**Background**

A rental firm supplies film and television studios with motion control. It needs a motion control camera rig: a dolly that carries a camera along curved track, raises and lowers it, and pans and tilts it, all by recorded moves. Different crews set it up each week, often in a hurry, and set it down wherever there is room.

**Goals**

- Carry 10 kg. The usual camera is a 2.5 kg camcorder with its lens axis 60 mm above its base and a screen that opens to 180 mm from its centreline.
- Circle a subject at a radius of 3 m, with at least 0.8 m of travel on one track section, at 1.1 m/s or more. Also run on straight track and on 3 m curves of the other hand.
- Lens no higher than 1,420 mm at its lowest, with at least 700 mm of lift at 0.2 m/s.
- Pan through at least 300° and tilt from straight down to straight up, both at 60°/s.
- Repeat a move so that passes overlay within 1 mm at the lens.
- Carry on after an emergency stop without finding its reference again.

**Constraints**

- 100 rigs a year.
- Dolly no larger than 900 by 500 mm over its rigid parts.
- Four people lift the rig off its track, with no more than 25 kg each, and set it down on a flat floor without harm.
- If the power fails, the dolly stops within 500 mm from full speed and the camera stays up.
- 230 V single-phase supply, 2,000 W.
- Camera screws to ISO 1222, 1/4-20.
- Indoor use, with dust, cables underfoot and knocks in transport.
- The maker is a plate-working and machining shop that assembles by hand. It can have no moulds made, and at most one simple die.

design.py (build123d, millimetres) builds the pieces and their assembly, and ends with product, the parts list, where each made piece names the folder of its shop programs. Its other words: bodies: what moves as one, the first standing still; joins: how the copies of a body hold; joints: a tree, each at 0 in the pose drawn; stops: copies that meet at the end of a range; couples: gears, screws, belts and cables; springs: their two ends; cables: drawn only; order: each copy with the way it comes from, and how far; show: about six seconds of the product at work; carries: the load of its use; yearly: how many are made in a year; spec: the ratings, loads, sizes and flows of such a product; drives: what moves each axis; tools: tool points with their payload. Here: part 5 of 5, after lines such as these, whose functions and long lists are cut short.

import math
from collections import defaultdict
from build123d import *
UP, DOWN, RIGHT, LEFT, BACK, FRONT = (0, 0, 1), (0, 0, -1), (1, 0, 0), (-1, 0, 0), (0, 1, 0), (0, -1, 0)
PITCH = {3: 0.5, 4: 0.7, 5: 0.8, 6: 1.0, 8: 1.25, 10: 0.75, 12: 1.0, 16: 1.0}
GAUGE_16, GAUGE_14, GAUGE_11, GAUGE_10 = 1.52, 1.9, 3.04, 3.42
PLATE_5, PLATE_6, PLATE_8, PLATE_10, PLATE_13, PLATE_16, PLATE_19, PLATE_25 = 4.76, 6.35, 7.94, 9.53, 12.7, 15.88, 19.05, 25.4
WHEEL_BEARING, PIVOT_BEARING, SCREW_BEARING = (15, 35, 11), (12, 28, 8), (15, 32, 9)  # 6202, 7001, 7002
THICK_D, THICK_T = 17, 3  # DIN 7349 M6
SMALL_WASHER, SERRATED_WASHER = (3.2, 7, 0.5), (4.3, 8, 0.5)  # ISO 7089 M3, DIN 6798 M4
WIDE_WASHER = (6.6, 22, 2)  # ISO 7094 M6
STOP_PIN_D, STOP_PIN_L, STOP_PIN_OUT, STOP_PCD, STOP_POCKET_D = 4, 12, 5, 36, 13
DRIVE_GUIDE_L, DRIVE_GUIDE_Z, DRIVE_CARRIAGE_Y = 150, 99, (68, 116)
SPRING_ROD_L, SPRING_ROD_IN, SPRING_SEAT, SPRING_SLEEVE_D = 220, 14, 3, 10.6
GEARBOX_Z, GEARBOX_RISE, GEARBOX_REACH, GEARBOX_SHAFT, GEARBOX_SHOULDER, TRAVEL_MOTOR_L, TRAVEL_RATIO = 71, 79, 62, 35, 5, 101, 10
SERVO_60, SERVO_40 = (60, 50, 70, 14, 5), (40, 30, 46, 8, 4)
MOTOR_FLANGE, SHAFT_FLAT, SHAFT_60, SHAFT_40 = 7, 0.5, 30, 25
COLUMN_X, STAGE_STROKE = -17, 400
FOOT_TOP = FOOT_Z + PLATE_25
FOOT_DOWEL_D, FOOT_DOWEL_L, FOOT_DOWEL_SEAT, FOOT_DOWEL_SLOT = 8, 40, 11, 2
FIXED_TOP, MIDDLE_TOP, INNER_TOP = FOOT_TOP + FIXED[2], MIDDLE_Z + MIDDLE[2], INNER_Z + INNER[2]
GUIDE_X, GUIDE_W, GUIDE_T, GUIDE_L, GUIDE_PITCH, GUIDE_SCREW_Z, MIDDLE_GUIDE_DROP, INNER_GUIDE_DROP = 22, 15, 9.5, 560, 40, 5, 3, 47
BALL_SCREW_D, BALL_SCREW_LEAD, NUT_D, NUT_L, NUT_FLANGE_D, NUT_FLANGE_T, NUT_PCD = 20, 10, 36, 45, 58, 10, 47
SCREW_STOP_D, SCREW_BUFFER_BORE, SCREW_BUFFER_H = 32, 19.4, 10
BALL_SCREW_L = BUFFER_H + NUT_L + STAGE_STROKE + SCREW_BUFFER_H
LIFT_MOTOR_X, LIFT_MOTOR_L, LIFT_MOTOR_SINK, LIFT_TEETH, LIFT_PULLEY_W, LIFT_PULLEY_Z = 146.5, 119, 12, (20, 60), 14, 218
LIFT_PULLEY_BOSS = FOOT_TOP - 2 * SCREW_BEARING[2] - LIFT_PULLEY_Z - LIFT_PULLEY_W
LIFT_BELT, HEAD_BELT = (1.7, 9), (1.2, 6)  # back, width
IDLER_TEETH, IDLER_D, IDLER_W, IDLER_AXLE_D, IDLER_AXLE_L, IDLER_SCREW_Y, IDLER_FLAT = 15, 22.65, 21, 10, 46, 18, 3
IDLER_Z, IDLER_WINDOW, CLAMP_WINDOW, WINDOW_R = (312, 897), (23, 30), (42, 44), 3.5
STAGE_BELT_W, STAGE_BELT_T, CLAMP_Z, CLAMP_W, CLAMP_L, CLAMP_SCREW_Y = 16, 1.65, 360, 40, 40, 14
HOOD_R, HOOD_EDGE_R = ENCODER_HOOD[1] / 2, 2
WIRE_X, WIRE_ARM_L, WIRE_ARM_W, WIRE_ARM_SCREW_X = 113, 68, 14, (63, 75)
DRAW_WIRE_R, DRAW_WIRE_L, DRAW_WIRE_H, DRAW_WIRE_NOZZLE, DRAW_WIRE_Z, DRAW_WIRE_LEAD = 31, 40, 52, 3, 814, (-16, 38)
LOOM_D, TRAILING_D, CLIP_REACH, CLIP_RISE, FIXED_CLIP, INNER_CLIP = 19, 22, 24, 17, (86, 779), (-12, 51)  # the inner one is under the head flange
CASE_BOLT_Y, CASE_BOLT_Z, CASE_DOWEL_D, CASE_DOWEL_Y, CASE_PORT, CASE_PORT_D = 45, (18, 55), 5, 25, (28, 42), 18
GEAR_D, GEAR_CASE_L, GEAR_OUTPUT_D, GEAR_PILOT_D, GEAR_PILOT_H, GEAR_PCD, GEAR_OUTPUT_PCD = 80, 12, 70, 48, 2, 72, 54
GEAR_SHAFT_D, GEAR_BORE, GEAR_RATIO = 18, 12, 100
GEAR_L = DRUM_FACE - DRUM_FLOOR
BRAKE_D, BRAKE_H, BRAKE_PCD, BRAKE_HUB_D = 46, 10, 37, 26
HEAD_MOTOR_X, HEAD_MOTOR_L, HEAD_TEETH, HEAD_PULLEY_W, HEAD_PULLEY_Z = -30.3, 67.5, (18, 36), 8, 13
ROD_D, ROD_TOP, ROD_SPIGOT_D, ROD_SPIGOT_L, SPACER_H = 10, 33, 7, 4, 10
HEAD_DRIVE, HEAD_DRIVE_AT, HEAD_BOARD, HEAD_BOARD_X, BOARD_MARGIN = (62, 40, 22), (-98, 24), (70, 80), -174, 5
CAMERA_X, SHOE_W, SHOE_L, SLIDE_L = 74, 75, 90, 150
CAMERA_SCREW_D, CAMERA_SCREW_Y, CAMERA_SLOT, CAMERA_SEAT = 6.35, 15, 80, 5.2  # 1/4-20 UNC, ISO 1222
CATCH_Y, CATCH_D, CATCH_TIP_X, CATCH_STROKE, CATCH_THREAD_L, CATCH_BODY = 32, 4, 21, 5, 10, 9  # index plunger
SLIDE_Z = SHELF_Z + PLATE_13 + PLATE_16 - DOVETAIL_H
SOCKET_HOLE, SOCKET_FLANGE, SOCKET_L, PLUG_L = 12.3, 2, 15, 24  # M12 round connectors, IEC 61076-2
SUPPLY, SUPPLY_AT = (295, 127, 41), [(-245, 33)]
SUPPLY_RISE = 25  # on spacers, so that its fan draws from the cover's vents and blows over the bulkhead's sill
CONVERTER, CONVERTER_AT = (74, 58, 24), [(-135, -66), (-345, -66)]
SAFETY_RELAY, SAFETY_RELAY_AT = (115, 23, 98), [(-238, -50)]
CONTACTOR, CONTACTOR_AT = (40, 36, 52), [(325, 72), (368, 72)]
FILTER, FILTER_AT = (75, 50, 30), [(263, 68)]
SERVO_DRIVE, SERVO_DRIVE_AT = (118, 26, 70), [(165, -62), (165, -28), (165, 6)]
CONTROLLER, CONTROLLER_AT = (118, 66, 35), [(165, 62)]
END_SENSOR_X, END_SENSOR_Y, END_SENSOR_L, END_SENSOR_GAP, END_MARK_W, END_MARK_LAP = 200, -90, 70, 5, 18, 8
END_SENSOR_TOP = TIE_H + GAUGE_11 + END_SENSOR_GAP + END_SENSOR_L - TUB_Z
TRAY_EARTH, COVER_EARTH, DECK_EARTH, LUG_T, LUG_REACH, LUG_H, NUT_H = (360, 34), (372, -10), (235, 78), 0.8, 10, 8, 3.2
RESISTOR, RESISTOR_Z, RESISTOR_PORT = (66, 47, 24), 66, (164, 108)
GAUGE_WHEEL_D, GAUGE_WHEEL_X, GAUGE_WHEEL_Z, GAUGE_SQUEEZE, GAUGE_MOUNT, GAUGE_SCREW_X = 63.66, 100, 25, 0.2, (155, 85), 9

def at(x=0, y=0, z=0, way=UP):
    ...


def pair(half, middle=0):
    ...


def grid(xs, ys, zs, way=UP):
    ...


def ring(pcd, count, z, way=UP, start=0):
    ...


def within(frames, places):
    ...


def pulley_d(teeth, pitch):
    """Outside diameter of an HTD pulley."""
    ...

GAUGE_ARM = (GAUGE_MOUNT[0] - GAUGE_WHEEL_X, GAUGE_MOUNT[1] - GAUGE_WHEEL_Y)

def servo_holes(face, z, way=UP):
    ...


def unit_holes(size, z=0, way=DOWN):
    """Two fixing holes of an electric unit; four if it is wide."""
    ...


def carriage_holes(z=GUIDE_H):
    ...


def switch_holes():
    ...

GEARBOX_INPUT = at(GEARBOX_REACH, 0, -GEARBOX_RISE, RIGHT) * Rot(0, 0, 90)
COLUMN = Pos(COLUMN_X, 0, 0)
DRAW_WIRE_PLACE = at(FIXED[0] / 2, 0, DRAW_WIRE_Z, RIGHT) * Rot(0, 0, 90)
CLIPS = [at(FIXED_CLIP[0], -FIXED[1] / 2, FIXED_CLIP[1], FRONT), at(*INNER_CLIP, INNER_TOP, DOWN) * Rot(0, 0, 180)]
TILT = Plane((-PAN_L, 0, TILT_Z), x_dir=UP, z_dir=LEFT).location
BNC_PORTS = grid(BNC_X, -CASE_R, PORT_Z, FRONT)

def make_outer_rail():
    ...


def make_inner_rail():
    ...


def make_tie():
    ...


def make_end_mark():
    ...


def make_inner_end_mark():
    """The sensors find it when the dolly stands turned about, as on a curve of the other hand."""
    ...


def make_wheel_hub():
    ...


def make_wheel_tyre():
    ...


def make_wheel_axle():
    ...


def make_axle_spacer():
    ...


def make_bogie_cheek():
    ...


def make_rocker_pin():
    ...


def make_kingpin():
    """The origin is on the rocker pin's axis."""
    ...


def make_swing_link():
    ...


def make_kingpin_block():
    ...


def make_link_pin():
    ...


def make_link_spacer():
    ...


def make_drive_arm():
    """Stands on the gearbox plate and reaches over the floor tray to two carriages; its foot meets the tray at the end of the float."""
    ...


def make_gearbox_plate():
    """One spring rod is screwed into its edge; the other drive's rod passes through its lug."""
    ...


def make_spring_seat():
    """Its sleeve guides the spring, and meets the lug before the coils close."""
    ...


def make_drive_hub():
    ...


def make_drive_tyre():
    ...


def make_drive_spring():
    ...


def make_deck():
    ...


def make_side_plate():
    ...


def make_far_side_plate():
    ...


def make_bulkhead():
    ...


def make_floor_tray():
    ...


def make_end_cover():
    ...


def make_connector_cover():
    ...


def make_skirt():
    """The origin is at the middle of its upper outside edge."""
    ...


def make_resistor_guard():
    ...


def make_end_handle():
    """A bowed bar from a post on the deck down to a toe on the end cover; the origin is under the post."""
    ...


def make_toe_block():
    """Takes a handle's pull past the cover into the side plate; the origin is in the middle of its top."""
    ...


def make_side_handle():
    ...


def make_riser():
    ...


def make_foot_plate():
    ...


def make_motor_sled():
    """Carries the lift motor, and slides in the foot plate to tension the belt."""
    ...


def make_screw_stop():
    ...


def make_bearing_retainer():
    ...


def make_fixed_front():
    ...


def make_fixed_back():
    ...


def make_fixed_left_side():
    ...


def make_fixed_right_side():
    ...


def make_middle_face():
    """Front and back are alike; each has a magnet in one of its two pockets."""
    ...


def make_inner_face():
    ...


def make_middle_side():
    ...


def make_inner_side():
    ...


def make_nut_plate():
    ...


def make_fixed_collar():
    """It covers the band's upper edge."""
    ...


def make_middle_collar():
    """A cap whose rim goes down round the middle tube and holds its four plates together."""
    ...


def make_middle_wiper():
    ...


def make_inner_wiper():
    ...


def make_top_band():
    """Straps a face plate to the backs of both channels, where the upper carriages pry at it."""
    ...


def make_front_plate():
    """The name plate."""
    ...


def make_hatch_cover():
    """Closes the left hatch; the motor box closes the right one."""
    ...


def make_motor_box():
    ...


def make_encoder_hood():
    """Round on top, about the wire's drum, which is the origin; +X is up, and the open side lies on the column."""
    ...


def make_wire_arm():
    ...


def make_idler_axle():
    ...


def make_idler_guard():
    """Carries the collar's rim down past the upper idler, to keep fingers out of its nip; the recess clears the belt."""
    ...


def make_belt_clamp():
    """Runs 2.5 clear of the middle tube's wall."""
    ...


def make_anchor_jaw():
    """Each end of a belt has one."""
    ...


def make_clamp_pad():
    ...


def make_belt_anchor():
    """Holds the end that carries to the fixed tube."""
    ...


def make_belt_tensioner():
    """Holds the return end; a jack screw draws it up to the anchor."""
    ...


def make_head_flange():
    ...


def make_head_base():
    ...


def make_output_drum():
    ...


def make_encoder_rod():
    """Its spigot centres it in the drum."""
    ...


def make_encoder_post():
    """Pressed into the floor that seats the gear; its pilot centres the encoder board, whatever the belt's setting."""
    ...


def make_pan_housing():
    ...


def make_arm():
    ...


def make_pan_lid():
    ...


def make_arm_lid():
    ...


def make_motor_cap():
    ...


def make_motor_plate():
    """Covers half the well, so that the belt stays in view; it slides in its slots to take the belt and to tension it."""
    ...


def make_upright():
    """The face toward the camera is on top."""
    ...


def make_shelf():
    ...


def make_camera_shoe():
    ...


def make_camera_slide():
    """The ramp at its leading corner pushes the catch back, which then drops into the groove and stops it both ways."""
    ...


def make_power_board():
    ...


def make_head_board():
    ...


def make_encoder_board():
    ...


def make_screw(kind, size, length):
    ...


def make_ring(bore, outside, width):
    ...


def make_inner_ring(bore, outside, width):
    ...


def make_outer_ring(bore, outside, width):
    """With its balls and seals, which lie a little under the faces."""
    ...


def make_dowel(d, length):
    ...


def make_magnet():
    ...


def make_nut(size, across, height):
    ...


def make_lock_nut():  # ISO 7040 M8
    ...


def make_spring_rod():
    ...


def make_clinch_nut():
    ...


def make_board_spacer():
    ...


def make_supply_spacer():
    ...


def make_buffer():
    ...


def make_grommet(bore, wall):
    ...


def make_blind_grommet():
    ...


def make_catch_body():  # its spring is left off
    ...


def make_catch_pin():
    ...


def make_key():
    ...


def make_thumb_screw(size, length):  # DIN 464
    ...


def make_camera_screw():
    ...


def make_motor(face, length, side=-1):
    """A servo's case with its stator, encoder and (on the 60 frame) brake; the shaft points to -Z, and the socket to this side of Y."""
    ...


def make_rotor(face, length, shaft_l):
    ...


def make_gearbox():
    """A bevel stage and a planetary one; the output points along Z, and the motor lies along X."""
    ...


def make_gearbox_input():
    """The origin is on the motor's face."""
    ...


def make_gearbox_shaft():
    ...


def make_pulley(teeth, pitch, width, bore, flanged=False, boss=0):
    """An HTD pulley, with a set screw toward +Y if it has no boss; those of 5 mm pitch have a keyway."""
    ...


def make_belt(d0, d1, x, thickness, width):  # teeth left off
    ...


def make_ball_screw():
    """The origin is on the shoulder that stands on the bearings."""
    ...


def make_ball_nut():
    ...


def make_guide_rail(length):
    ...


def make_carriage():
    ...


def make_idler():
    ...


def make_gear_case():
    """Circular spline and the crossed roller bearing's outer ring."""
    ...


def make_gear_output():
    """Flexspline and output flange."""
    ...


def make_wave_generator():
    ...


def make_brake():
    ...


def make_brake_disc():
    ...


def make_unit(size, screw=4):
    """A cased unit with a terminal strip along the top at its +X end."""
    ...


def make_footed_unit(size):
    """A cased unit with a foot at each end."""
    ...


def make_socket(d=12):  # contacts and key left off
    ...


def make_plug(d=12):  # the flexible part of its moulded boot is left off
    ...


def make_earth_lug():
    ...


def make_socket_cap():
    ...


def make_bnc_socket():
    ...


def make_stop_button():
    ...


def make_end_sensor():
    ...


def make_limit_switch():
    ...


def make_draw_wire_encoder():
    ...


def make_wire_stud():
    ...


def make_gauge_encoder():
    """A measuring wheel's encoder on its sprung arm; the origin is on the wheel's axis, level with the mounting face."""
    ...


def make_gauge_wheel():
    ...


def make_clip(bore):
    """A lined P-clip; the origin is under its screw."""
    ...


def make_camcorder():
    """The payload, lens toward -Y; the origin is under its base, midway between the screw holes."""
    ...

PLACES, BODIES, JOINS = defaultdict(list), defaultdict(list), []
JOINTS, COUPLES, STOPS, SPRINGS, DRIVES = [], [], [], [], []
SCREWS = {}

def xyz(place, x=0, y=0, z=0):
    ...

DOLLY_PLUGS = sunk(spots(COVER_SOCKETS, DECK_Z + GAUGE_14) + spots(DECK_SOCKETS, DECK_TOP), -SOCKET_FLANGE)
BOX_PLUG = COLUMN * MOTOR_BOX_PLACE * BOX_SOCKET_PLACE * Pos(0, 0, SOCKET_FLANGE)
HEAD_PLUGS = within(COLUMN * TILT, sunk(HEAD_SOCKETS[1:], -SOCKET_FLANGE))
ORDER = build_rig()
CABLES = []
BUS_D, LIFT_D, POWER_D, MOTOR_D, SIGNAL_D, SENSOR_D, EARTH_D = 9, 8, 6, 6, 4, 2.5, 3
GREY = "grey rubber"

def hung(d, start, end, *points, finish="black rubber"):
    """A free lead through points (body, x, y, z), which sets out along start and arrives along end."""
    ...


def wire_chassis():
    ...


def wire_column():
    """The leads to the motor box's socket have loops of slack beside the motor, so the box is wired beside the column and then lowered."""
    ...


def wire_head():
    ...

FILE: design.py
def dress_looms():
    dolly, inner, head, cradle = "dolly", "inner stage", "head", "cradle"
    mains, power, network, camera, lift, signals = ((dolly, *xyz(plug, z=PLUG_L)) for plug in DOLLY_PLUGS)
    front_plug, loom_plug = ((head, *xyz(plug, z=PLUG_L)) for plug in HEAD_PLUGS)
    (low_x, *low_yz), (clip_x, *clip_yz) = (xyz(COLUMN * clip, 0, CLIP_REACH, CLIP_RISE) for clip in CLIPS)
    # The trailing cable with its mains, network and video leads; it runs on along the floor to the desk
    hung(TRAILING_D, (-0.2, -0.2, 1), RIGHT, (dolly, -106, -222, 14), (dolly, -124, -234, 85), (dolly, -142, -240, 170), (dolly, -140, -200, 246),
         (dolly, -70, -134, 232), (dolly, 40, -134, 232), (dolly, 118, -134, 232))
    hung(POWER_D, RIGHT, DOWN, (dolly, 94, -132, 235), (dolly, 118, -132, 235), (dolly, 195, -108, 266), (dolly, 250, -45, 288), (dolly, 298, -14, 268), mains, finish=GREY)
    hung(POWER_D, RIGHT, DOWN, (dolly, 94, -137, 229), (dolly, 118, -137, 229), (dolly, 195, -124, 245), (dolly, 262, -80, 268), (dolly, 318, -52, 262), network, finish=GREY)
    hung(SIGNAL_D, RIGHT, (0.3, 1, 0.6), (dolly, 94, -129, 229), (dolly, 118, -129, 229), (dolly, 200, -120, 250), (dolly, 250, -60, 272), (dolly, 262, -24, 290))
    # The loom to the head; its loop is the slack for the lift
    hung(LOOM_D, UP, LEFT, (dolly, 262, -20, 290), (dolly, 253, -25, 364), (dolly, 226, -40, 459), (dolly, 190, -60, 566), (dolly, 159, -80, 678),
         (dolly, 130, -100, 770), (dolly, low_x + 9, *low_yz), (dolly, low_x - 9, *low_yz), (dolly, 42, -160, 750), (dolly, 62, -156, 686), (dolly, 108, -145, 622), (dolly, 174, -115, 593),
         (dolly, 204, -50, 610), (dolly, 172, 20, 648), (dolly, 128, 70, 682), (dolly, 85, 115, 712), (dolly, 10, 165, 700),
         (dolly, -70, 170, 600), (dolly, -92, 165, 420), (dolly, -22, 155, 340), (dolly, 52, 145, 420), (dolly, 55, 180, 700), (inner, 73, 118, 897),
         (inner, clip_x + 25, *clip_yz), (inner, clip_x - 9, *clip_yz))
    # Past the clip, a loop of 500 is the slack for the pan
    hung(2 * POWER_D, LEFT, UP, (inner, clip_x - 9, *clip_yz), (inner, -56, 114, 958), (inner, -58, 165, 918), (inner, -52, 192, 850), (inner, -65, 152, 795),
         (inner, -82, 108, 845), (inner, -94, 82, 918), (head, -105, 44, 968), loom_plug)
    hung(SIGNAL_D, UP, (-0.6, -0.3, 1), signals, (dolly, 258, -20, 290))
    hung(SIGNAL_D, UP, (-0.5, -1, 0.3), power, (dolly, 332, 22, 282), (dolly, 306, 22, 304), (dolly, 282, 8, 289), (dolly, 266, -20, 290))
    hung(SIGNAL_D, UP, (-0.2, -1, 0), camera, (dolly, 305, 62, 286), (dolly, 283, 42, 309), (dolly, 268, 8, 296), (dolly, 262, -20, 290), finish=GREY)
    hung(SIGNAL_D + 1, UP, BACK, lift, (dolly, 250, 0, 288), (dolly, 220, -60, 294), (dolly, 180, -110, 310), (dolly, 140, -125, 348), (dolly, *xyz(BOX_PLUG, z=PLUG_L)))
    # The draw wire, and its encoder's lead into the loom
    x = COLUMN_X + WIRE_X
    hung(0.8, UP, UP, (dolly, x, 0, DRAW_WIRE_Z + DRAW_WIRE_R + DRAW_WIRE_NOZZLE), ("middle stage", x, 0, MIDDLE_TOP + PLATE_6 - 15), finish="steel")
    outlet = [(dolly, *xyz(COLUMN * DRAW_WIRE_PLACE, DRAW_WIRE_LEAD[0], y, DRAW_WIRE_LEAD[1])) for y in (DRAW_WIRE_R, HOOD_R + 2, HOOD_R + 8)]
    hung(3, FRONT, LEFT, *outlet, (dolly, 130, -58, 818), (dolly, 152, -60, 838),
         (dolly, 173, -66, 826), (dolly, 150, -80, 806), (dolly, 105, -100, 800), finish=GREY)
    # The camera's supply, remote and video leads; their bows are the slack for the tilt
    coupler, lie = [(cradle, 50, -55, 1132), (cradle, 64, -48, 1158)], (14, 7, 26)
    hung(SIGNAL_D + 1, FRONT, lie, front_plug, (head, -138, -112, 1100), (head, -114, -110, 1043), (head, -82, -108, 1003), (head, -40, -104, 985), (head, 8, -95, 992),
         (head, 30, -74, 1025), (head, 36, -62, 1095), coupler[0])
    hung(11, lie, lie, *coupler)
    hung(SIGNAL_D + 1, lie, FRONT, coupler[1], (cradle, 78, -15, 1176), (cradle, 75, 60, 1174), (cradle, 70, 150, 1185), (cradle, 66, 190, 1225), (cradle, 66, 150, 1255))
    hung(SIGNAL_D, FRONT, BACK, (head, *xyz(COLUMN * TILT * BNC_PORTS[1], z=12)), (head, -124, -132, 1250), (head, -84, -160, 1278), (cradle, -34, -140, 1298),
         (cradle, 0, -100, 1280), (cradle, 6, -86, 1248), (cradle, 14, -62, 1240), (cradle, 18, -40, 1240))
    hung(SIGNAL_D, (0.3, 0, 1), DOWN, (cradle, -20, 70, 1290), (cradle, -58, 90, 1340), (cradle, -48, 65, 1415), (cradle, -18, 48, 1447), (cradle, 4, 28, 1415), (cradle, 12, 0, 1335))


wire_chassis()
wire_column()
wire_head()
dress_looms()


def threads(places, d, depth, pitch=None, male=False):
    return [{"male": male, "d": d, "pitch": pitch or PITCH[d], "from": xyz(p), "to": xyz(p, z=-depth)} for p in places]


def made(material, finish, *names):
    return {name: {"folder": name.lower().replace(" ", "_"), "material": material, "finish": finish} for name in names}


def bought(name, grams, finish="steel", material="steel", tapped=None, **words):
    return {"bought": name, "finish": finish, "material": material, "grams": grams, **({"threads": tapped} if tapped else {}), **words}


def cased(name, grams, size, finish="aluminium", material="aluminium"):
    return bought(name, grams, finish, material, threads(unit_holes(size), 4, 8))


def round_socket(name, d=12):
    return bought(name, d ** 2 // 10, "nickel", "brass", threads([at()], d, SOCKET_L, male=True) + threads([at(z=SOCKET_FLANGE + 7)], d, 7, male=True))


def round_plug(name, d=12, finish="nickel", material="brass"):
    return bought(name, d ** 2 // 10, finish, material, threads([at(way=DOWN)], d, 8))


BLACK, POWDER, RED = "black anodised", "black paint", "#a01818 plastic"
TRAVEL_SERVO = "servo motor 48 V 200 W 0.64 N m 3000 rpm, 60 frame, with encoder and 24 V stopping brake 0.5 N m"
LIFT_SERVO = "servo motor 48 V 400 W 1.27 N m 3000 rpm, 60 frame, with 24 V brake and multi-turn encoder"
HEAD_SERVO = "servo motor 48 V 100 W 0.32 N m 3000 rpm, 40 frame, with encoder"
PLANETARY = "right-angle planetary gearbox 10:1, 60 frame"
PLUNGER = "sprung index plunger M6, pin 4, stroke 5, 4 to 12 N, with knob"
STRAIN_WAVE = "strain wave reducer size 17, 100:1, hollow shaft, sealed, with crossed roller bearing"
BALL_SCREW = "ball screw 20 x 10 with flanged nut, ends machined"
HEAD_BRAKE = "spring-applied brake 24 V 5 W 0.32 N m"
MEASURING_WHEEL = "measuring wheel 200 mm a turn with multi-turn encoder 24 V, on a sprung arm"
PIVOT, SPINDLE = "angular contact ball bearing 7001 2RS, 12 x 28 x 8", "angular contact ball bearing 7002 2RS, 15 x 32 x 9"

PIECES = {
    **made("aluminium 6063-T6", BLACK, "Outer rail", "Inner rail", "Fixed left side", "Fixed right side"),
    **made("aluminium 6061-T6", BLACK, "Fixed front", "Fixed back", "Middle face", "Middle side", "Inner face", "Inner side", "Far side plate"),
    **made("aluminium 6061-T6", BLACK, "Tie", "Wheel hub", "Bogie cheek", "Swing link", "Kingpin block", "Drive arm", "Gearbox plate", "Drive hub", "Deck", "Side plate", "Bulkhead",
           "End handle", "Side handle", "Riser", "Foot plate", "Bearing retainer", "Nut plate", "Fixed collar", "Middle collar", "Belt clamp", "Anchor jaw",
           "Belt anchor", "Belt tensioner", "Toe block", "Idler guard", "Head base", "Output drum", "Encoder rod", "Pan housing", "Arm", "Pan lid", "Arm lid", "Motor cap", "Upright", "Shelf",
           "Camera shoe", "Camera slide"),
    **made("aluminium 6061-T6", "aluminium", "Head flange"),
    **made("aluminium 5052-H32", POWDER, "Floor tray", "End cover", "Connector cover", "Skirt", "Resistor guard", "Top band", "Front plate", "Motor box",
           "Wire arm", "Hatch cover"),
    **made("PA12", "black plastic", "Encoder hood"),
    **made("aluminium 5052-H32", "aluminium", "Clamp pad"),
    **made("stainless steel 303", "stainless steel", "Wheel axle", "Axle spacer", "Link spacer", "Spring seat", "Encoder post"),
    **made("steel C45", "blackened steel", "Kingpin", "Link pin"),
    **made("case-hardening steel 16MnCr5", "steel", "Idler axle"),
    **made("stainless steel 304", "stainless steel", "Motor plate", "Motor sled", "Screw stop"),
    **made("mild steel S235", "blackened steel", "End mark", "Inner end mark"),
    **made("phosphor bronze", "bronze", "Rocker pin"),
    **made("spring steel", "blackened steel", "Drive spring"),
    **made("TPU", "#1c1c1c plastic", "Wheel tyre", "Drive tyre"),
    **made("felt", "black felt", "Middle wiper", "Inner wiper"),
    **made("FR4", "green plastic", "Power board", "Head board", "Encoder board"),
    **SCREWS,
    "Wheel bearing outer": {"bought": "BEARING 6202"},
    "Wheel bearing inner": {"bought": "BEARING 6202"},
    "Pivot bearing outer": bought(PIVOT, 14),
    "Pivot bearing inner": bought(PIVOT, 7),
    "Spindle bearing outer": bought(SPINDLE, 20),
    "Spindle bearing inner": bought(SPINDLE, 10),
    "Small washer": {"bought": "ISO7089 M3"},
    "Serrated washer": bought("serrated lock washer DIN 6798 A, 4.3 x 8", 0.2, "zinc steel"),
    "Earth nut": {"bought": "ISO4032 M4", "finish": "zinc steel"},
    "Lock nut M8": {"bought": "ISO7040 M8"},
    "Spring rod": {"bought": f"ROD M8x{SPRING_ROD_L}"},
    "Blind grommet": bought("rubber blind grommet for a hole of 12", 1, "black rubber", "rubber EPDM"),
    "Thick washer": bought("thick washer DIN 7349, 6.4 x 17 x 3", 5),
    "Wide washer": bought("extra large washer ISO 7094, 6.6 x 22 x 2", 5.4),
    "Column grommet": bought("rubber grommet, bore 7, for a hole of 10 in a wall of 6.4", 1, "black rubber", "rubber EPDM"),
    "Grommet": bought("rubber grommet, bore 6, for a hole of 10", 1, "black rubber", "rubber EPDM"),
    "Thin nut M12": {"bought": "ISO4035 M12x1"},
    "Spindle nut": bought("bearing lock nut M12 x 1, with locking screw", 14, tapped=threads([at(z=8)], 12, 8)),
    "Encoder magnet": bought("disc magnet 6 x 3, magnetised across its diameter", 0.6, "nickel"),
    "Nut M4": {"bought": "ISO4032 M4", "finish": "blackened steel"},
    "Clinch nut": {"bought": "CLINCH M4"},
    "Foot dowel": {"bought": f"ISO2338 {FOOT_DOWEL_D}x{FOOT_DOWEL_L}"},
    "Case dowel": {"bought": "ISO2338 5x14"},
    "Stop pin": bought("hardened dowel pin ISO 8734, 4 x 12", 1.2),
    "Magnet": {"bought": "MAGNET 6x3"},
    "Key": bought("parallel key DIN 6885 B 5 x 5 x 12", 2.3),
    "Board spacer": bought("hexagon spacer M3, male and female, 10 high", 2, "brass", "brass", threads([at()], 3, 4, male=True) + threads([at(z=SPACER_H)], 3, 7)),
    "Supply spacer": bought(f"hexagon spacer M4, male and female, {SUPPLY_RISE} high", 8, "zinc steel", "steel", threads([at()], 4, 6, male=True) + threads([at(z=SUPPLY_RISE)], 4, 8)),
    "Buffer": bought("rubber buffer 25 x 20 with M6 stud", 18, "black rubber", "rubber NR", threads([at()], 6, 9, male=True)),
    "Thumb screw": bought("knurled thumb screw DIN 464 M5 x 16", 16, "blackened steel", tapped=threads([at()], 5, 16, male=True)),
    "Catch body": bought(PLUNGER, 4, "blackened steel", tapped=threads([at()], 6, CATCH_THREAD_L, male=True)),
    "Catch pin": bought(PLUNGER, 5, "blackened steel"),
    "Buffer ring": bought("polyurethane buffer ring 32 x 10, 90 Shore A, to grip a shaft of 20", 6, "black rubber", "TPU"),
    "Camera screw": bought("camera screw 1/4-20 x 12", 6, tapped=threads([at()], CAMERA_SCREW_D, 12, 1.27, True)),
    "Travel motor": bought(TRAVEL_SERVO, 1050, POWDER, "aluminium"),
    "Travel rotor": bought(TRAVEL_SERVO, 250),
    "Gearbox": bought(PLANETARY, 1230, BLACK, tapped=threads(servo_holes(SERVO_60, 0) + within(GEARBOX_INPUT, servo_holes(SERVO_60, 0)), 5, 12)),
    "Gearbox input": bought(PLANETARY, 150),
    "Gearbox shaft": bought(PLANETARY, 320, tapped=threads([at(z=GEARBOX_SHAFT)], 6, 16)),
    "Lift motor": bought(LIFT_SERVO, 1350, POWDER, "aluminium"),
    "Lift rotor": bought(LIFT_SERVO, 350),
    "Lift pinion": bought("timing pulley HTD 5M, 20 teeth, bore 14 with keyway", 22, "aluminium", "aluminium", threads([at(0, 15, LIFT_PULLEY_W / 2, BACK)], 3, 8)),
    "Lift pulley": bought("timing pulley HTD 5M, 60 teeth, bore 15 with keyway", 250, "aluminium", "aluminium"),
    "Lift belt": bought("timing belt HTD 500-5M-9", 18, "black rubber", "rubber CR"),
    "Ball screw": bought(BALL_SCREW, 1150, tapped=threads([at(z=BALL_SCREW_L)], 6, 14) + threads([at(z=LIFT_PULLEY_Z - FOOT_TOP + 2)], 12, 11, male=True)),
    "Ball nut": bought(BALL_SCREW, 380, tapped=threads(ring(NUT_PCD, 4, 0, start=45), 5, NUT_FLANGE_T)),
    "Guide rail": bought(f"profile guide rail MR15M, hardened, {GUIDE_L} long", 520),
    "Drive guide": bought(f"profile guide rail MR15M, hardened, {DRIVE_GUIDE_L} long", 140),
    "Carriage": bought("ball guide carriage MR15MN", 60, tapped=threads(carriage_holes(), 3, 5.5)),
    "Idler": bought("toothed idler pulley AT5, 15 teeth, with needle bearing, bore 10", 22, BLACK, "aluminium"),
    "Stage belt": bought("timing belt AT5-16, steel cord, open length", 70, "black rubber", "TPU"),
    "Head motor": bought(HEAD_SERVO, 330, POWDER, "aluminium"),
    "Head rotor": bought(HEAD_SERVO, 70),
    "Head pinion": bought("timing pulley HTD 3M, 18 teeth, flanged, bore 8", 4, "aluminium", "aluminium", threads([at(0, 8, HEAD_PULLEY_W / 2, BACK)], 3, 4)),
    "Head pulley": bought("timing pulley HTD 3M, 36 teeth, bore 18", 13, "aluminium", "aluminium", threads([at(0, 16, HEAD_PULLEY_W / 2, BACK)], 3, 7)),
    "Head belt": bought("timing belt HTD 144-3M-6", 3, "black rubber", "rubber CR"),
    "Gear case": bought(STRAIN_WAVE, 430, tapped=threads(ring(GEAR_PCD, 6, 0, start=30), 4, 9) + threads(ring(BRAKE_PCD, 3, GEAR_PILOT_H), 3, 5)),
    "Gear output": bought(STRAIN_WAVE, 380, tapped=threads(ring(GEAR_OUTPUT_PCD, 6, -GEAR_L, DOWN), 4, 9)),
    "Wave generator": bought(STRAIN_WAVE, 120),
    "Brake": bought(HEAD_BRAKE, 80),
    "Brake disc": bought(HEAD_BRAKE, 20),
    "Power supply": cased("enclosed power supply 230 V to 48 V 2000 W, with fan", 1950, SUPPLY),
    "Converter 24 V": cased("DC converter 48 V to 24 V 100 W", 200, CONVERTER),
    "Converter 12 V": cased("DC converter 48 V to 12 V 60 W", 200, CONVERTER),
    "Mains filter": cased("mains filter 250 V 12 A with fuse", 180, FILTER),
    "Servo drive": cased("servo drive 48 V 15 A, 45 A peak, CAN, with chopper, 24 V logic and brake output", 280, SERVO_DRIVE),
    "Motion controller": cased("motion controller 24 V 10 W, Ethernet, CAN, LANC and genlock", 300, CONTROLLER),
    "Safety relay": cased("safety relay 24 V, two channels, with monitored reset, feedback loop and timed contacts", 230, SAFETY_RELAY, "grey plastic", "PA6"),
    "Contactor": cased("sealed DC contactor 80 V 50 A, breaks 400 A, with mirror contact and suppressed 24 V coil", 130, CONTACTOR, "black plastic", "PA6"),
    "Head drive": bought("servo drive 48 V 5 A, 10 A peak, CAN, with 24 V logic and brake output", 70, "aluminium", "aluminium"),
    "Braking resistor": bought("braking resistor 4.7 ohm 100 W, aluminium housed", 115, "aluminium", "aluminium"),
    "Socket": round_socket("panel socket M12, Y-coded, 4 x 6 A and 4 signal contacts"),
    "Plug": round_plug("moulded cable plug M12, Y-coded, 4 x 6 A and 4 signal contacts"),
    "Socket cap": bought("dust cap M12", 6, "nickel", "brass", threads([at(way=DOWN)], 12, 8)),
    "Mains inlet": round_socket("panel inlet M12, S-coded, shrouded pins, 250 V 12 A with earth"),
    "Mains plug": round_plug("moulded power plug M12, S-coded, female, 250 V 12 A with earth", 12, RED, "TPU"),
    "Power socket": round_socket("panel socket M12, L-coded, 63 V 16 A"),
    "Power plug": round_plug("moulded power plug M12, L-coded, 63 V 16 A", 12, RED, "TPU"),
    "Hybrid socket": round_socket("panel socket M16, keyed, 2 x 6 A and 12 signal contacts", 16),
    "Hybrid plug": round_plug("moulded cable plug M16, keyed, 2 x 6 A and 12 signal contacts", 16),
    "Loom socket": round_socket("panel socket M16, keyed, 6 x 8 A, 4 signal and 2 coaxial contacts", 16),
    "Loom plug": round_plug("moulded cable plug M16, keyed, 6 x 8 A, 4 signal and 2 coaxial contacts", 16),
    "Panel nut M16": bought("panel nut M16 x 1", 4, "nickel", "brass", threads([at(z=4)], 16, 4)),
    "Earth lug": bought("ring terminal M4, angled", 1, "nickel", "copper"),
    "BNC socket": bought("BNC panel socket 75 ohm", 10, "nickel", "brass", threads([at()], 10, SOCKET_L, male=True)),
    "Stop button": bought("mushroom stop button 22 mm, latching, two break contacts 60 V 2 A", 70, "black plastic", "PA6", threads([at()], 22, 22, 1.5, True)),
    "Button nut": bought("panel nut M22 x 1.5", 4, "black plastic", "PA6", threads([at(z=6)], 22, 6, 1.5)),
    "End sensor": bought("inductive sensor M12 x 70, 8 mm range, 24 V", 30, "nickel", "brass", threads([at(z=END_SENSOR_TOP)], 12, END_SENSOR_L, male=True)),
    "Limit switch": bought("magnetic reed sensor 24 V", 10, "black plastic", "PA6", threads(switch_holes(), 4, 8)),
    "Draw-wire encoder": bought("draw-wire encoder 500 mm, absolute, 24 V", 350, POWDER, "aluminium"),
    "Wire stud": bought("swaged wire end with M4 stud", 3, "blackened steel", tapped=threads([at(z=6.5)], 4, 6.5, male=True)),
    "Gauge encoder": bought(MEASURING_WHEEL, 190, POWDER, "aluminium", threads(grid(pair(GAUGE_SCREW_X, GAUGE_ARM[0]), GAUGE_ARM[1], 0), 4, 9)),
    "Gauge wheel": bought(MEASURING_WHEEL, 45, "black rubber", "TPU"),
    "Loom clip": bought("rubber-lined P-clip 19", 11, "black rubber"),
    "Cable clamp": bought("rubber-lined P-clip 22", 12, "black rubber"),
    "Camcorder": bought("handheld camcorder", 2500, "black plastic", "PC-ABS", threads(grid(0, pair(CAMERA_SCREW_Y), 0, DOWN), CAMERA_SCREW_D, 7, 1.27)),
}


def copies(name, piece):
    return [place * piece for place in PLACES[name]]


if __name__ == "__main__":
    assembly = Compound(children=[
        *copies("Outer rail", make_outer_rail()),  # Outer rail
        *copies("Inner rail", make_inner_rail()),  # Inner rail
        *copies("Fixed front", make_fixed_front()),  # Fixed front
        *copies("Fixed back", make_fixed_back()),  # Fixed back
        *copies("Fixed left side", make_fixed_left_side()),  # Fixed left side
        *copies("Fixed right side", make_fixed_right_side()),  # Fixed right side
        *copies("Middle face", make_middle_face()),  # Middle face
        *copies("Middle side", make_middle_side()),  # Middle side
        *copies("Inner face", make_inner_face()),  # Inner face
        *copies("Inner side", make_inner_side()),  # Inner side
        *copies("Tie", make_tie()),  # Tie
        *copies("Wheel hub", make_wheel_hub()),  # Wheel hub
        *copies("Bogie cheek", make_bogie_cheek()),  # Bogie cheek
        *copies("Swing link", make_swing_link()),  # Swing link
        *copies("Kingpin block", make_kingpin_block()),  # Kingpin block
        *copies("Drive arm", make_drive_arm()),  # Drive arm
        *copies("Gearbox plate", make_gearbox_plate()),  # Gearbox plate
        *copies("Drive hub", make_drive_hub()),  # Drive hub
        *copies("Deck", make_deck()),  # Deck
        *copies("Side plate", make_side_plate()),  # Side plate
        *copies("Far side plate", make_far_side_plate()),  # Far side plate
        *copies("Bulkhead", make_bulkhead()),  # Bulkhead
        *copies("End handle", make_end_handle()),  # End handle
        *copies("Side handle", make_side_handle()),  # Side handle
        *copies("Riser", make_riser()),  # Riser
        *copies("Foot plate", make_foot_plate()),  # Foot plate
        *copies("Bearing retainer", make_bearing_retainer()),  # Bearing retainer
        *copies("Nut plate", make_nut_plate()),  # Nut plate
        *copies("Fixed collar", make_fixed_collar()),  # Fixed collar
        *copies("Middle collar", make_middle_collar()),  # Middle collar
        *copies("Belt clamp", make_belt_clamp()),  # Belt clamp
        *copies("Anchor jaw", make_anchor_jaw()),  # Anchor jaw
        *copies("Belt anchor", make_belt_anchor()),  # Belt anchor
        *copies("Belt tensioner", make_belt_tensioner()),  # Belt tensioner
        *copies("Toe block", make_toe_block()),  # Toe block
        *copies("Idler guard", make_idler_guard()),  # Idler guard
        *copies("Head base", make_head_base()),  # Head base
        *copies("Output drum", make_output_drum()),  # Output drum
        *copies("Encoder rod", make_encoder_rod()),  # Encoder rod
        *copies("Pan housing", make_pan_housing()),  # Pan housing
        *copies("Arm", make_arm()),  # Arm
        *copies("Pan lid", make_pan_lid()),  # Pan lid
        *copies("Arm lid", make_arm_lid()),  # Arm lid
        *copies("Motor cap", make_motor_cap()),  # Motor cap
        *copies("Upright", make_upright()),  # Upright
        *copies("Shelf", make_shelf()),  # Shelf
        *copies("Camera shoe", make_camera_shoe()),  # Camera shoe
        *copies("Camera slide", make_camera_slide()),  # Camera slide
        *copies("Head flange", make_head_flange()),  # Head flange
        *copies("Floor tray", make_floor_tray()),  # Floor tray
        *copies("End cover", make_end_cover()),  # End cover

        *copies("Connector cover", make_connector_cover()),  # Connector cover
        *copies("Skirt", make_skirt()),  # Skirt
        *copies("Resistor guard", make_resistor_guard()),  # Resistor guard
        *copies("Top band", make_top_band()),  # Top band
        *copies("Front plate", make_front_plate()),  # Front plate
        *copies("Motor box", make_motor_box()),  # Motor box
        *copies("Encoder hood", make_encoder_hood()),  # Encoder hood
        *copies("Wire arm", make_wire_arm()),  # Wire arm
        *copies("Hatch cover", make_hatch_cover()),  # Hatch cover
        *copies("Clamp pad", make_clamp_pad()),  # Clamp pad
        *copies("Wheel axle", make_wheel_axle()),  # Wheel axle
        *copies("Axle spacer", make_axle_spacer()),  # Axle spacer
        *copies("Link spacer", make_link_spacer()),  # Link spacer
        *copies("Spring seat", make_spring_seat()),  # Spring seat
        *copies("Encoder post", make_encoder_post()),  # Encoder post
        *copies("Kingpin", make_kingpin()),  # Kingpin
        *copies("Link pin", make_link_pin()),  # Link pin
        *copies("Idler axle", make_idler_axle()),  # Idler axle
        *copies("Motor plate", make_motor_plate()),  # Motor plate
        *copies("Motor sled", make_motor_sled()),  # Motor sled
        *copies("Screw stop", make_screw_stop()),  # Screw stop
        *copies("End mark", make_end_mark()),  # End mark
        *copies("Inner end mark", make_inner_end_mark()),  # Inner end mark
        *copies("Rocker pin", make_rocker_pin()),  # Rocker pin
        *copies("Drive spring", make_drive_spring()),  # Drive spring
        *copies("Wheel tyre", make_wheel_tyre()),  # Wheel tyre
        *copies("Drive tyre", make_drive_tyre()),  # Drive tyre
        *copies("Middle wiper", make_middle_wiper()),  # Middle wiper
        *copies("Inner wiper", make_inner_wiper()),  # Inner wiper
        *copies("Power board", make_power_board()),  # Power board
        *copies("Head board", make_head_board()),  # Head board
        *copies("Encoder board", make_encoder_board()),  # Encoder board
        *copies("Wheel bearing outer", make_outer_ring(*WHEEL_BEARING)),  # Wheel bearing outer
        *copies("Wheel bearing inner", make_inner_ring(*WHEEL_BEARING)),  # Wheel bearing inner
        *copies("Pivot bearing outer", make_outer_ring(*PIVOT_BEARING)),  # Pivot bearing outer
        *copies("Pivot bearing inner", make_inner_ring(*PIVOT_BEARING)),  # Pivot bearing inner
        *copies("Spindle bearing outer", make_outer_ring(*SCREW_BEARING)),  # Spindle bearing outer
        *copies("Spindle bearing inner", make_inner_ring(*SCREW_BEARING)),  # Spindle bearing inner
        *copies("Small washer", make_ring(*SMALL_WASHER)),  # Small washer
        *copies("Serrated washer", make_ring(*SERRATED_WASHER)),  # Serrated washer
        *copies("Earth nut", make_nut(4, 7, NUT_H)),  # Earth nut
        *copies("Lock nut M8", make_lock_nut()),  # Lock nut M8
        *copies("Spring rod", make_spring_rod()),  # Spring rod
        *copies("Blind grommet", make_blind_grommet()),  # Blind grommet
        *copies("Thick washer", make_ring(6.4, THICK_D, THICK_T)),  # Thick washer
        *copies("Wide washer", make_ring(*WIDE_WASHER)),  # Wide washer
        *copies("Grommet", make_grommet(6, GAUGE_10)),  # Grommet
        *copies("Column grommet", make_grommet(7, PLATE_6)),  # Column grommet
        *copies("Thin nut M12", make_nut(12, 18, 6)),  # Thin nut M12
        *copies("Spindle nut", make_nut(12, 19, 8)),  # Spindle nut
        *copies("Encoder magnet", make_magnet()),  # Encoder magnet
        *copies("Nut M4", make_nut(4, 7, NUT_H)),  # Nut M4
        *copies("Clinch nut", make_clinch_nut()),  # Clinch nut
        *copies("Foot dowel", make_dowel(FOOT_DOWEL_D, FOOT_DOWEL_L)),  # Foot dowel
        *copies("Case dowel", make_dowel(CASE_DOWEL_D, 14)),  # Case dowel
        *copies("Stop pin", make_dowel(STOP_PIN_D, STOP_PIN_L)),  # Stop pin
        *copies("Magnet", make_magnet()),  # Magnet
        *copies("Key", make_key()),  # Key
        *copies("Board spacer", make_board_spacer()),  # Board spacer
        *copies("Supply spacer", make_supply_spacer()),  # Supply spacer
        *copies("Buffer", make_buffer()),  # Buffer
        *copies("Thumb screw", make_thumb_screw(5, 16)),  # Thumb screw
        *copies("Catch body", make_catch_body()),  # Catch body
        *copies("Catch pin", make_catch_pin()),  # Catch pin
        *copies("Buffer ring", make_ring(SCREW_BUFFER_BORE, SCREW_STOP_D, SCREW_BUFFER_H)),  # Buffer ring
        *copies("Camera screw", make_camera_screw()),  # Camera screw
        *copies("Travel motor", make_motor(SERVO_60, TRAVEL_MOTOR_L)),  # Travel motor
        *copies("Travel rotor", make_rotor(SERVO_60, TRAVEL_MOTOR_L, SHAFT_60)),  # Travel rotor
        *copies("Gearbox", make_gearbox()),  # Gearbox
        *copies("Gearbox input", make_gearbox_input()),  # Gearbox input
        *copies("Gearbox shaft", make_gearbox_shaft()),  # Gearbox shaft
        *copies("Lift motor", make_motor(SERVO_60, LIFT_MOTOR_L, 1)),  # Lift motor
        *copies("Lift rotor", make_rotor(SERVO_60, LIFT_MOTOR_L, SHAFT_60)),  # Lift rotor
        *copies("Lift pinion", make_pulley(LIFT_TEETH[0], 5, LIFT_PULLEY_W, SERVO_60[3], flanged=True)),  # Lift pinion
        *copies("Lift pulley", make_pulley(LIFT_TEETH[1], 5, LIFT_PULLEY_W, SCREW_BEARING[0], boss=LIFT_PULLEY_BOSS)),  # Lift pulley
        *copies("Lift belt", make_belt(pulley_d(LIFT_TEETH[1], 5), pulley_d(LIFT_TEETH[0], 5), LIFT_MOTOR_X, *LIFT_BELT)),  # Lift belt
        *copies("Ball screw", make_ball_screw()),  # Ball screw
        *copies("Ball nut", make_ball_nut()),  # Ball nut
        *copies("Guide rail", make_guide_rail(GUIDE_L)),  # Guide rail
        *copies("Drive guide", make_guide_rail(DRIVE_GUIDE_L)),  # Drive guide
        *copies("Carriage", make_carriage()),  # Carriage
        *copies("Idler", make_idler()),  # Idler
        *copies("Stage belt", make_belt(IDLER_D, IDLER_D, IDLER_Z[1] - IDLER_Z[0], STAGE_BELT_T, STAGE_BELT_W)),  # Stage belt
        *copies("Head motor", make_motor(SERVO_40, HEAD_MOTOR_L)),  # Head motor
        *copies("Head rotor", make_rotor(SERVO_40, HEAD_MOTOR_L, SHAFT_40)),  # Head rotor
        *copies("Head pinion", make_pulley(HEAD_TEETH[0], 3, HEAD_PULLEY_W, SERVO_40[3], flanged=True)),  # Head pinion
        *copies("Head pulley", make_pulley(HEAD_TEETH[1], 3, HEAD_PULLEY_W, GEAR_SHAFT_D)),  # Head pulley
        *copies("Head belt", make_belt(pulley_d(HEAD_TEETH[1], 3), pulley_d(HEAD_TEETH[0], 3), HEAD_MOTOR_X, *HEAD_BELT)),  # Head belt
        *copies("Gear case", make_gear_case()),  # Gear case
        *copies("Gear output", make_gear_output()),  # Gear output
        *copies("Wave generator", make_wave_generator()),  # Wave generator
        *copies("Brake", make_brake()),  # Brake
        *copies("Brake disc", make_brake_disc()),  # Brake disc
        *copies("Power supply", make_unit(SUPPLY)),  # Power supply
        *copies("Converter 24 V", make_unit(CONVERTER)),  # Converter 24 V
        *copies("Converter 12 V", make_unit(CONVERTER)),  # Converter 12 V
        *copies("Mains filter", make_unit(FILTER)),  # Mains filter
        *copies("Servo drive", make_unit(SERVO_DRIVE)),  # Servo drive
        *copies("Motion controller", make_unit(CONTROLLER)),  # Motion controller
        *copies("Safety relay", make_unit(SAFETY_RELAY)),  # Safety relay
        *copies("Contactor", make_unit(CONTACTOR)),  # Contactor
        *copies("Head drive", make_footed_unit(HEAD_DRIVE)),  # Head drive
        *copies("Braking resistor", make_footed_unit(RESISTOR)),  # Braking resistor
        *copies("Socket", make_socket()),  # Socket
        *copies("Plug", make_plug()),  # Plug
        *copies("Socket cap", make_socket_cap()),  # Socket cap
        *copies("Mains inlet", make_socket()),  # Mains inlet
        *copies("Mains plug", make_plug()),  # Mains plug
        *copies("Power socket", make_socket()),  # Power socket
        *copies("Power plug", make_plug()),  # Power plug
        *copies("Hybrid socket", make_socket(16)),  # Hybrid socket
        *copies("Hybrid plug", make_plug(16)),  # Hybrid plug
        *copies("Loom socket", make_socket(16)),  # Loom socket
        *copies("Loom plug", make_plug(16)),  # Loom plug
        *copies("Panel nut M16", make_nut(16, 19, 4)),  # Panel nut M16
        *copies("Earth lug", make_earth_lug()),  # Earth lug
        *copies("BNC socket", make_bnc_socket()),  # BNC socket
        *copies("Stop button", make_stop_button()),  # Stop button
        *copies("Button nut", make_nut(22, 27, 6)),  # Button nut
        *copies("End sensor", make_end_sensor()),  # End sensor
        *copies("Limit switch", make_limit_switch()),  # Limit switch
        *copies("Draw-wire encoder", make_draw_wire_encoder()),  # Draw-wire encoder
        *copies("Wire stud", make_wire_stud()),  # Wire stud
        *copies("Gauge encoder", make_gauge_encoder()),  # Gauge encoder
        *copies("Gauge wheel", make_gauge_wheel()),  # Gauge wheel
        *copies("Loom clip", make_clip(LOOM_D)),  # Loom clip
        *copies("Cable clamp", make_clip(TRAILING_D)),  # Cable clamp
        *copies("Camcorder", make_camcorder()),  # Camcorder
        *copies("Bright screw M4x6", make_screw("button", 4, 6)),  # Bright screw M4x6
        *copies("Bright screw M4x16", make_screw("button", 4, 16)),  # Bright screw M4x16
        *copies("Bright screw M8x16", make_screw("button", 8, 16)),  # Bright screw M8x16
        *copies("Button screw M3x6", make_screw("button", 3, 6)),  # Button screw M3x6
        *copies("Button screw M4x8", make_screw("button", 4, 8)),  # Button screw M4x8
        *copies("Button screw M4x10", make_screw("button", 4, 10)),  # Button screw M4x10
        *copies("Button screw M4x12", make_screw("button", 4, 12)),  # Button screw M4x12
        *copies("Button screw M4x16", make_screw("button", 4, 16)),  # Button screw M4x16
        *copies("Button screw M4x20", make_screw("button", 4, 20)),  # Button screw M4x20
        *copies("Button screw M6x20", make_screw("button", 6, 20)),  # Button screw M6x20
        *copies("Cap screw M3x6", make_screw("cap", 3, 6)),  # Cap screw M3x6
        *copies("Cap screw M3x8", make_screw("cap", 3, 8)),  # Cap screw M3x8
        *copies("Cap screw M3x10", make_screw("cap", 3, 10)),  # Cap screw M3x10
        *copies("Cap screw M3x20", make_screw("cap", 3, 20)),  # Cap screw M3x20
        *copies("Cap screw M4x8", make_screw("cap", 4, 8)),  # Cap screw M4x8
        *copies("Cap screw M4x10", make_screw("cap", 4, 10)),  # Cap screw M4x10
        *copies("Cap screw M4x12", make_screw("cap", 4, 12)),  # Cap screw M4x12
        *copies("Cap screw M4x14", make_screw("cap", 4, 14)),  # Cap screw M4x14
        *copies("Cap screw M4x16", make_screw("cap", 4, 16)),  # Cap screw M4x16
        *copies("Cap screw M4x40", make_screw("cap", 4, 40)),  # Cap screw M4x40
        *copies("Cap screw M4x60", make_screw("cap", 4, 60)),  # Cap screw M4x60
        *copies("Cap screw M5x12", make_screw("cap", 5, 12)),  # Cap screw M5x12
        *copies("Cap screw M5x14", make_screw("cap", 5, 14)),  # Cap screw M5x14
        *copies("Cap screw M5x16", make_screw("cap", 5, 16)),  # Cap screw M5x16
        *copies("Cap screw M5x20", make_screw("cap", 5, 20)),  # Cap screw M5x20
        *copies("Cap screw M6x16", make_screw("cap", 6, 16)),  # Cap screw M6x16
        *copies("Cap screw M6x20", make_screw("cap", 6, 20)),  # Cap screw M6x20
        *copies("Cap screw M6x30", make_screw("cap", 6, 30)),  # Cap screw M6x30
        *copies("Cap screw M8x55", make_screw("cap", 8, 55)),  # Cap screw M8x55
        *copies("Flat screw M3x8", make_screw("flat", 3, 8)),  # Flat screw M3x8
        *copies("Flat screw M3x10", make_screw("flat", 3, 10)),  # Flat screw M3x10
        *copies("Flat screw M3x14", make_screw("flat", 3, 14)),  # Flat screw M3x14
        *copies("Flat screw M4x10", make_screw("flat", 4, 10)),  # Flat screw M4x10
        *copies("Flat screw M4x12", make_screw("flat", 4, 12)),  # Flat screw M4x12
        *copies("Flat screw M4x14", make_screw("flat", 4, 14)),  # Flat screw M4x14
        *copies("Flat screw M4x16", make_screw("flat", 4, 16)),  # Flat screw M4x16
        *copies("Flat screw M5x14", make_screw("flat", 5, 14)),  # Flat screw M5x14
        *copies("Flat screw M5x20", make_screw("flat", 5, 20)),  # Flat screw M5x20
        *copies("Flat screw M5x25", make_screw("flat", 5, 25)),  # Flat screw M5x25
        *copies("Flat screw M6x20", make_screw("flat", 6, 20)),  # Flat screw M6x20
        *copies("Flat screw M6x25", make_screw("flat", 6, 25)),  # Flat screw M6x25
        *copies("Flat screw M6x35", make_screw("flat", 6, 35)),  # Flat screw M6x35
        *copies("Flat screw M8x20", make_screw("flat", 8, 20)),  # Flat screw M8x20
        *copies("Set screw M3x3", make_screw("set", 3, 3)),  # Set screw M3x3
        *copies("Set screw M3x6", make_screw("set", 3, 6)),  # Set screw M3x6
    ])

product = {
    "name": "Rail camera robot",
    "yearly": 100,
    "pieces": PIECES,
    "bodies": BODIES,
    "joins": JOINS,
    "joints": JOINTS,
    "couples": COUPLES,
    "stops": STOPS,
    "springs": SPRINGS,
    "drives": DRIVES,
    "tools": [{"on": "Camera slide-1", "at": [COLUMN_X + CAMERA_X, 0, SLIDE_Z + PLATE_13 + 60], "payload_kg": 10}],
    "carries": [{"on": ["Camera slide-1"], "newtons": 100}],
    "cables": CABLES,
    "order": ORDER,
    "show": [
        {"move": {"travel.turn": -8, "pan": 40, "tilt": 45}, "seconds": 1.5},
        {"move": {"travel.turn": 7, "lift": STAGE_STROKE, "pan": -50, "tilt": -90}, "seconds": 2.6},
        {"move": {"travel.turn": 0, "lift": 0, "pan": 0, "tilt": 0}, "seconds": 2.6},
    ],
    "spec": {"grams": 97500, "volts": 230, "watts": 2000},
}
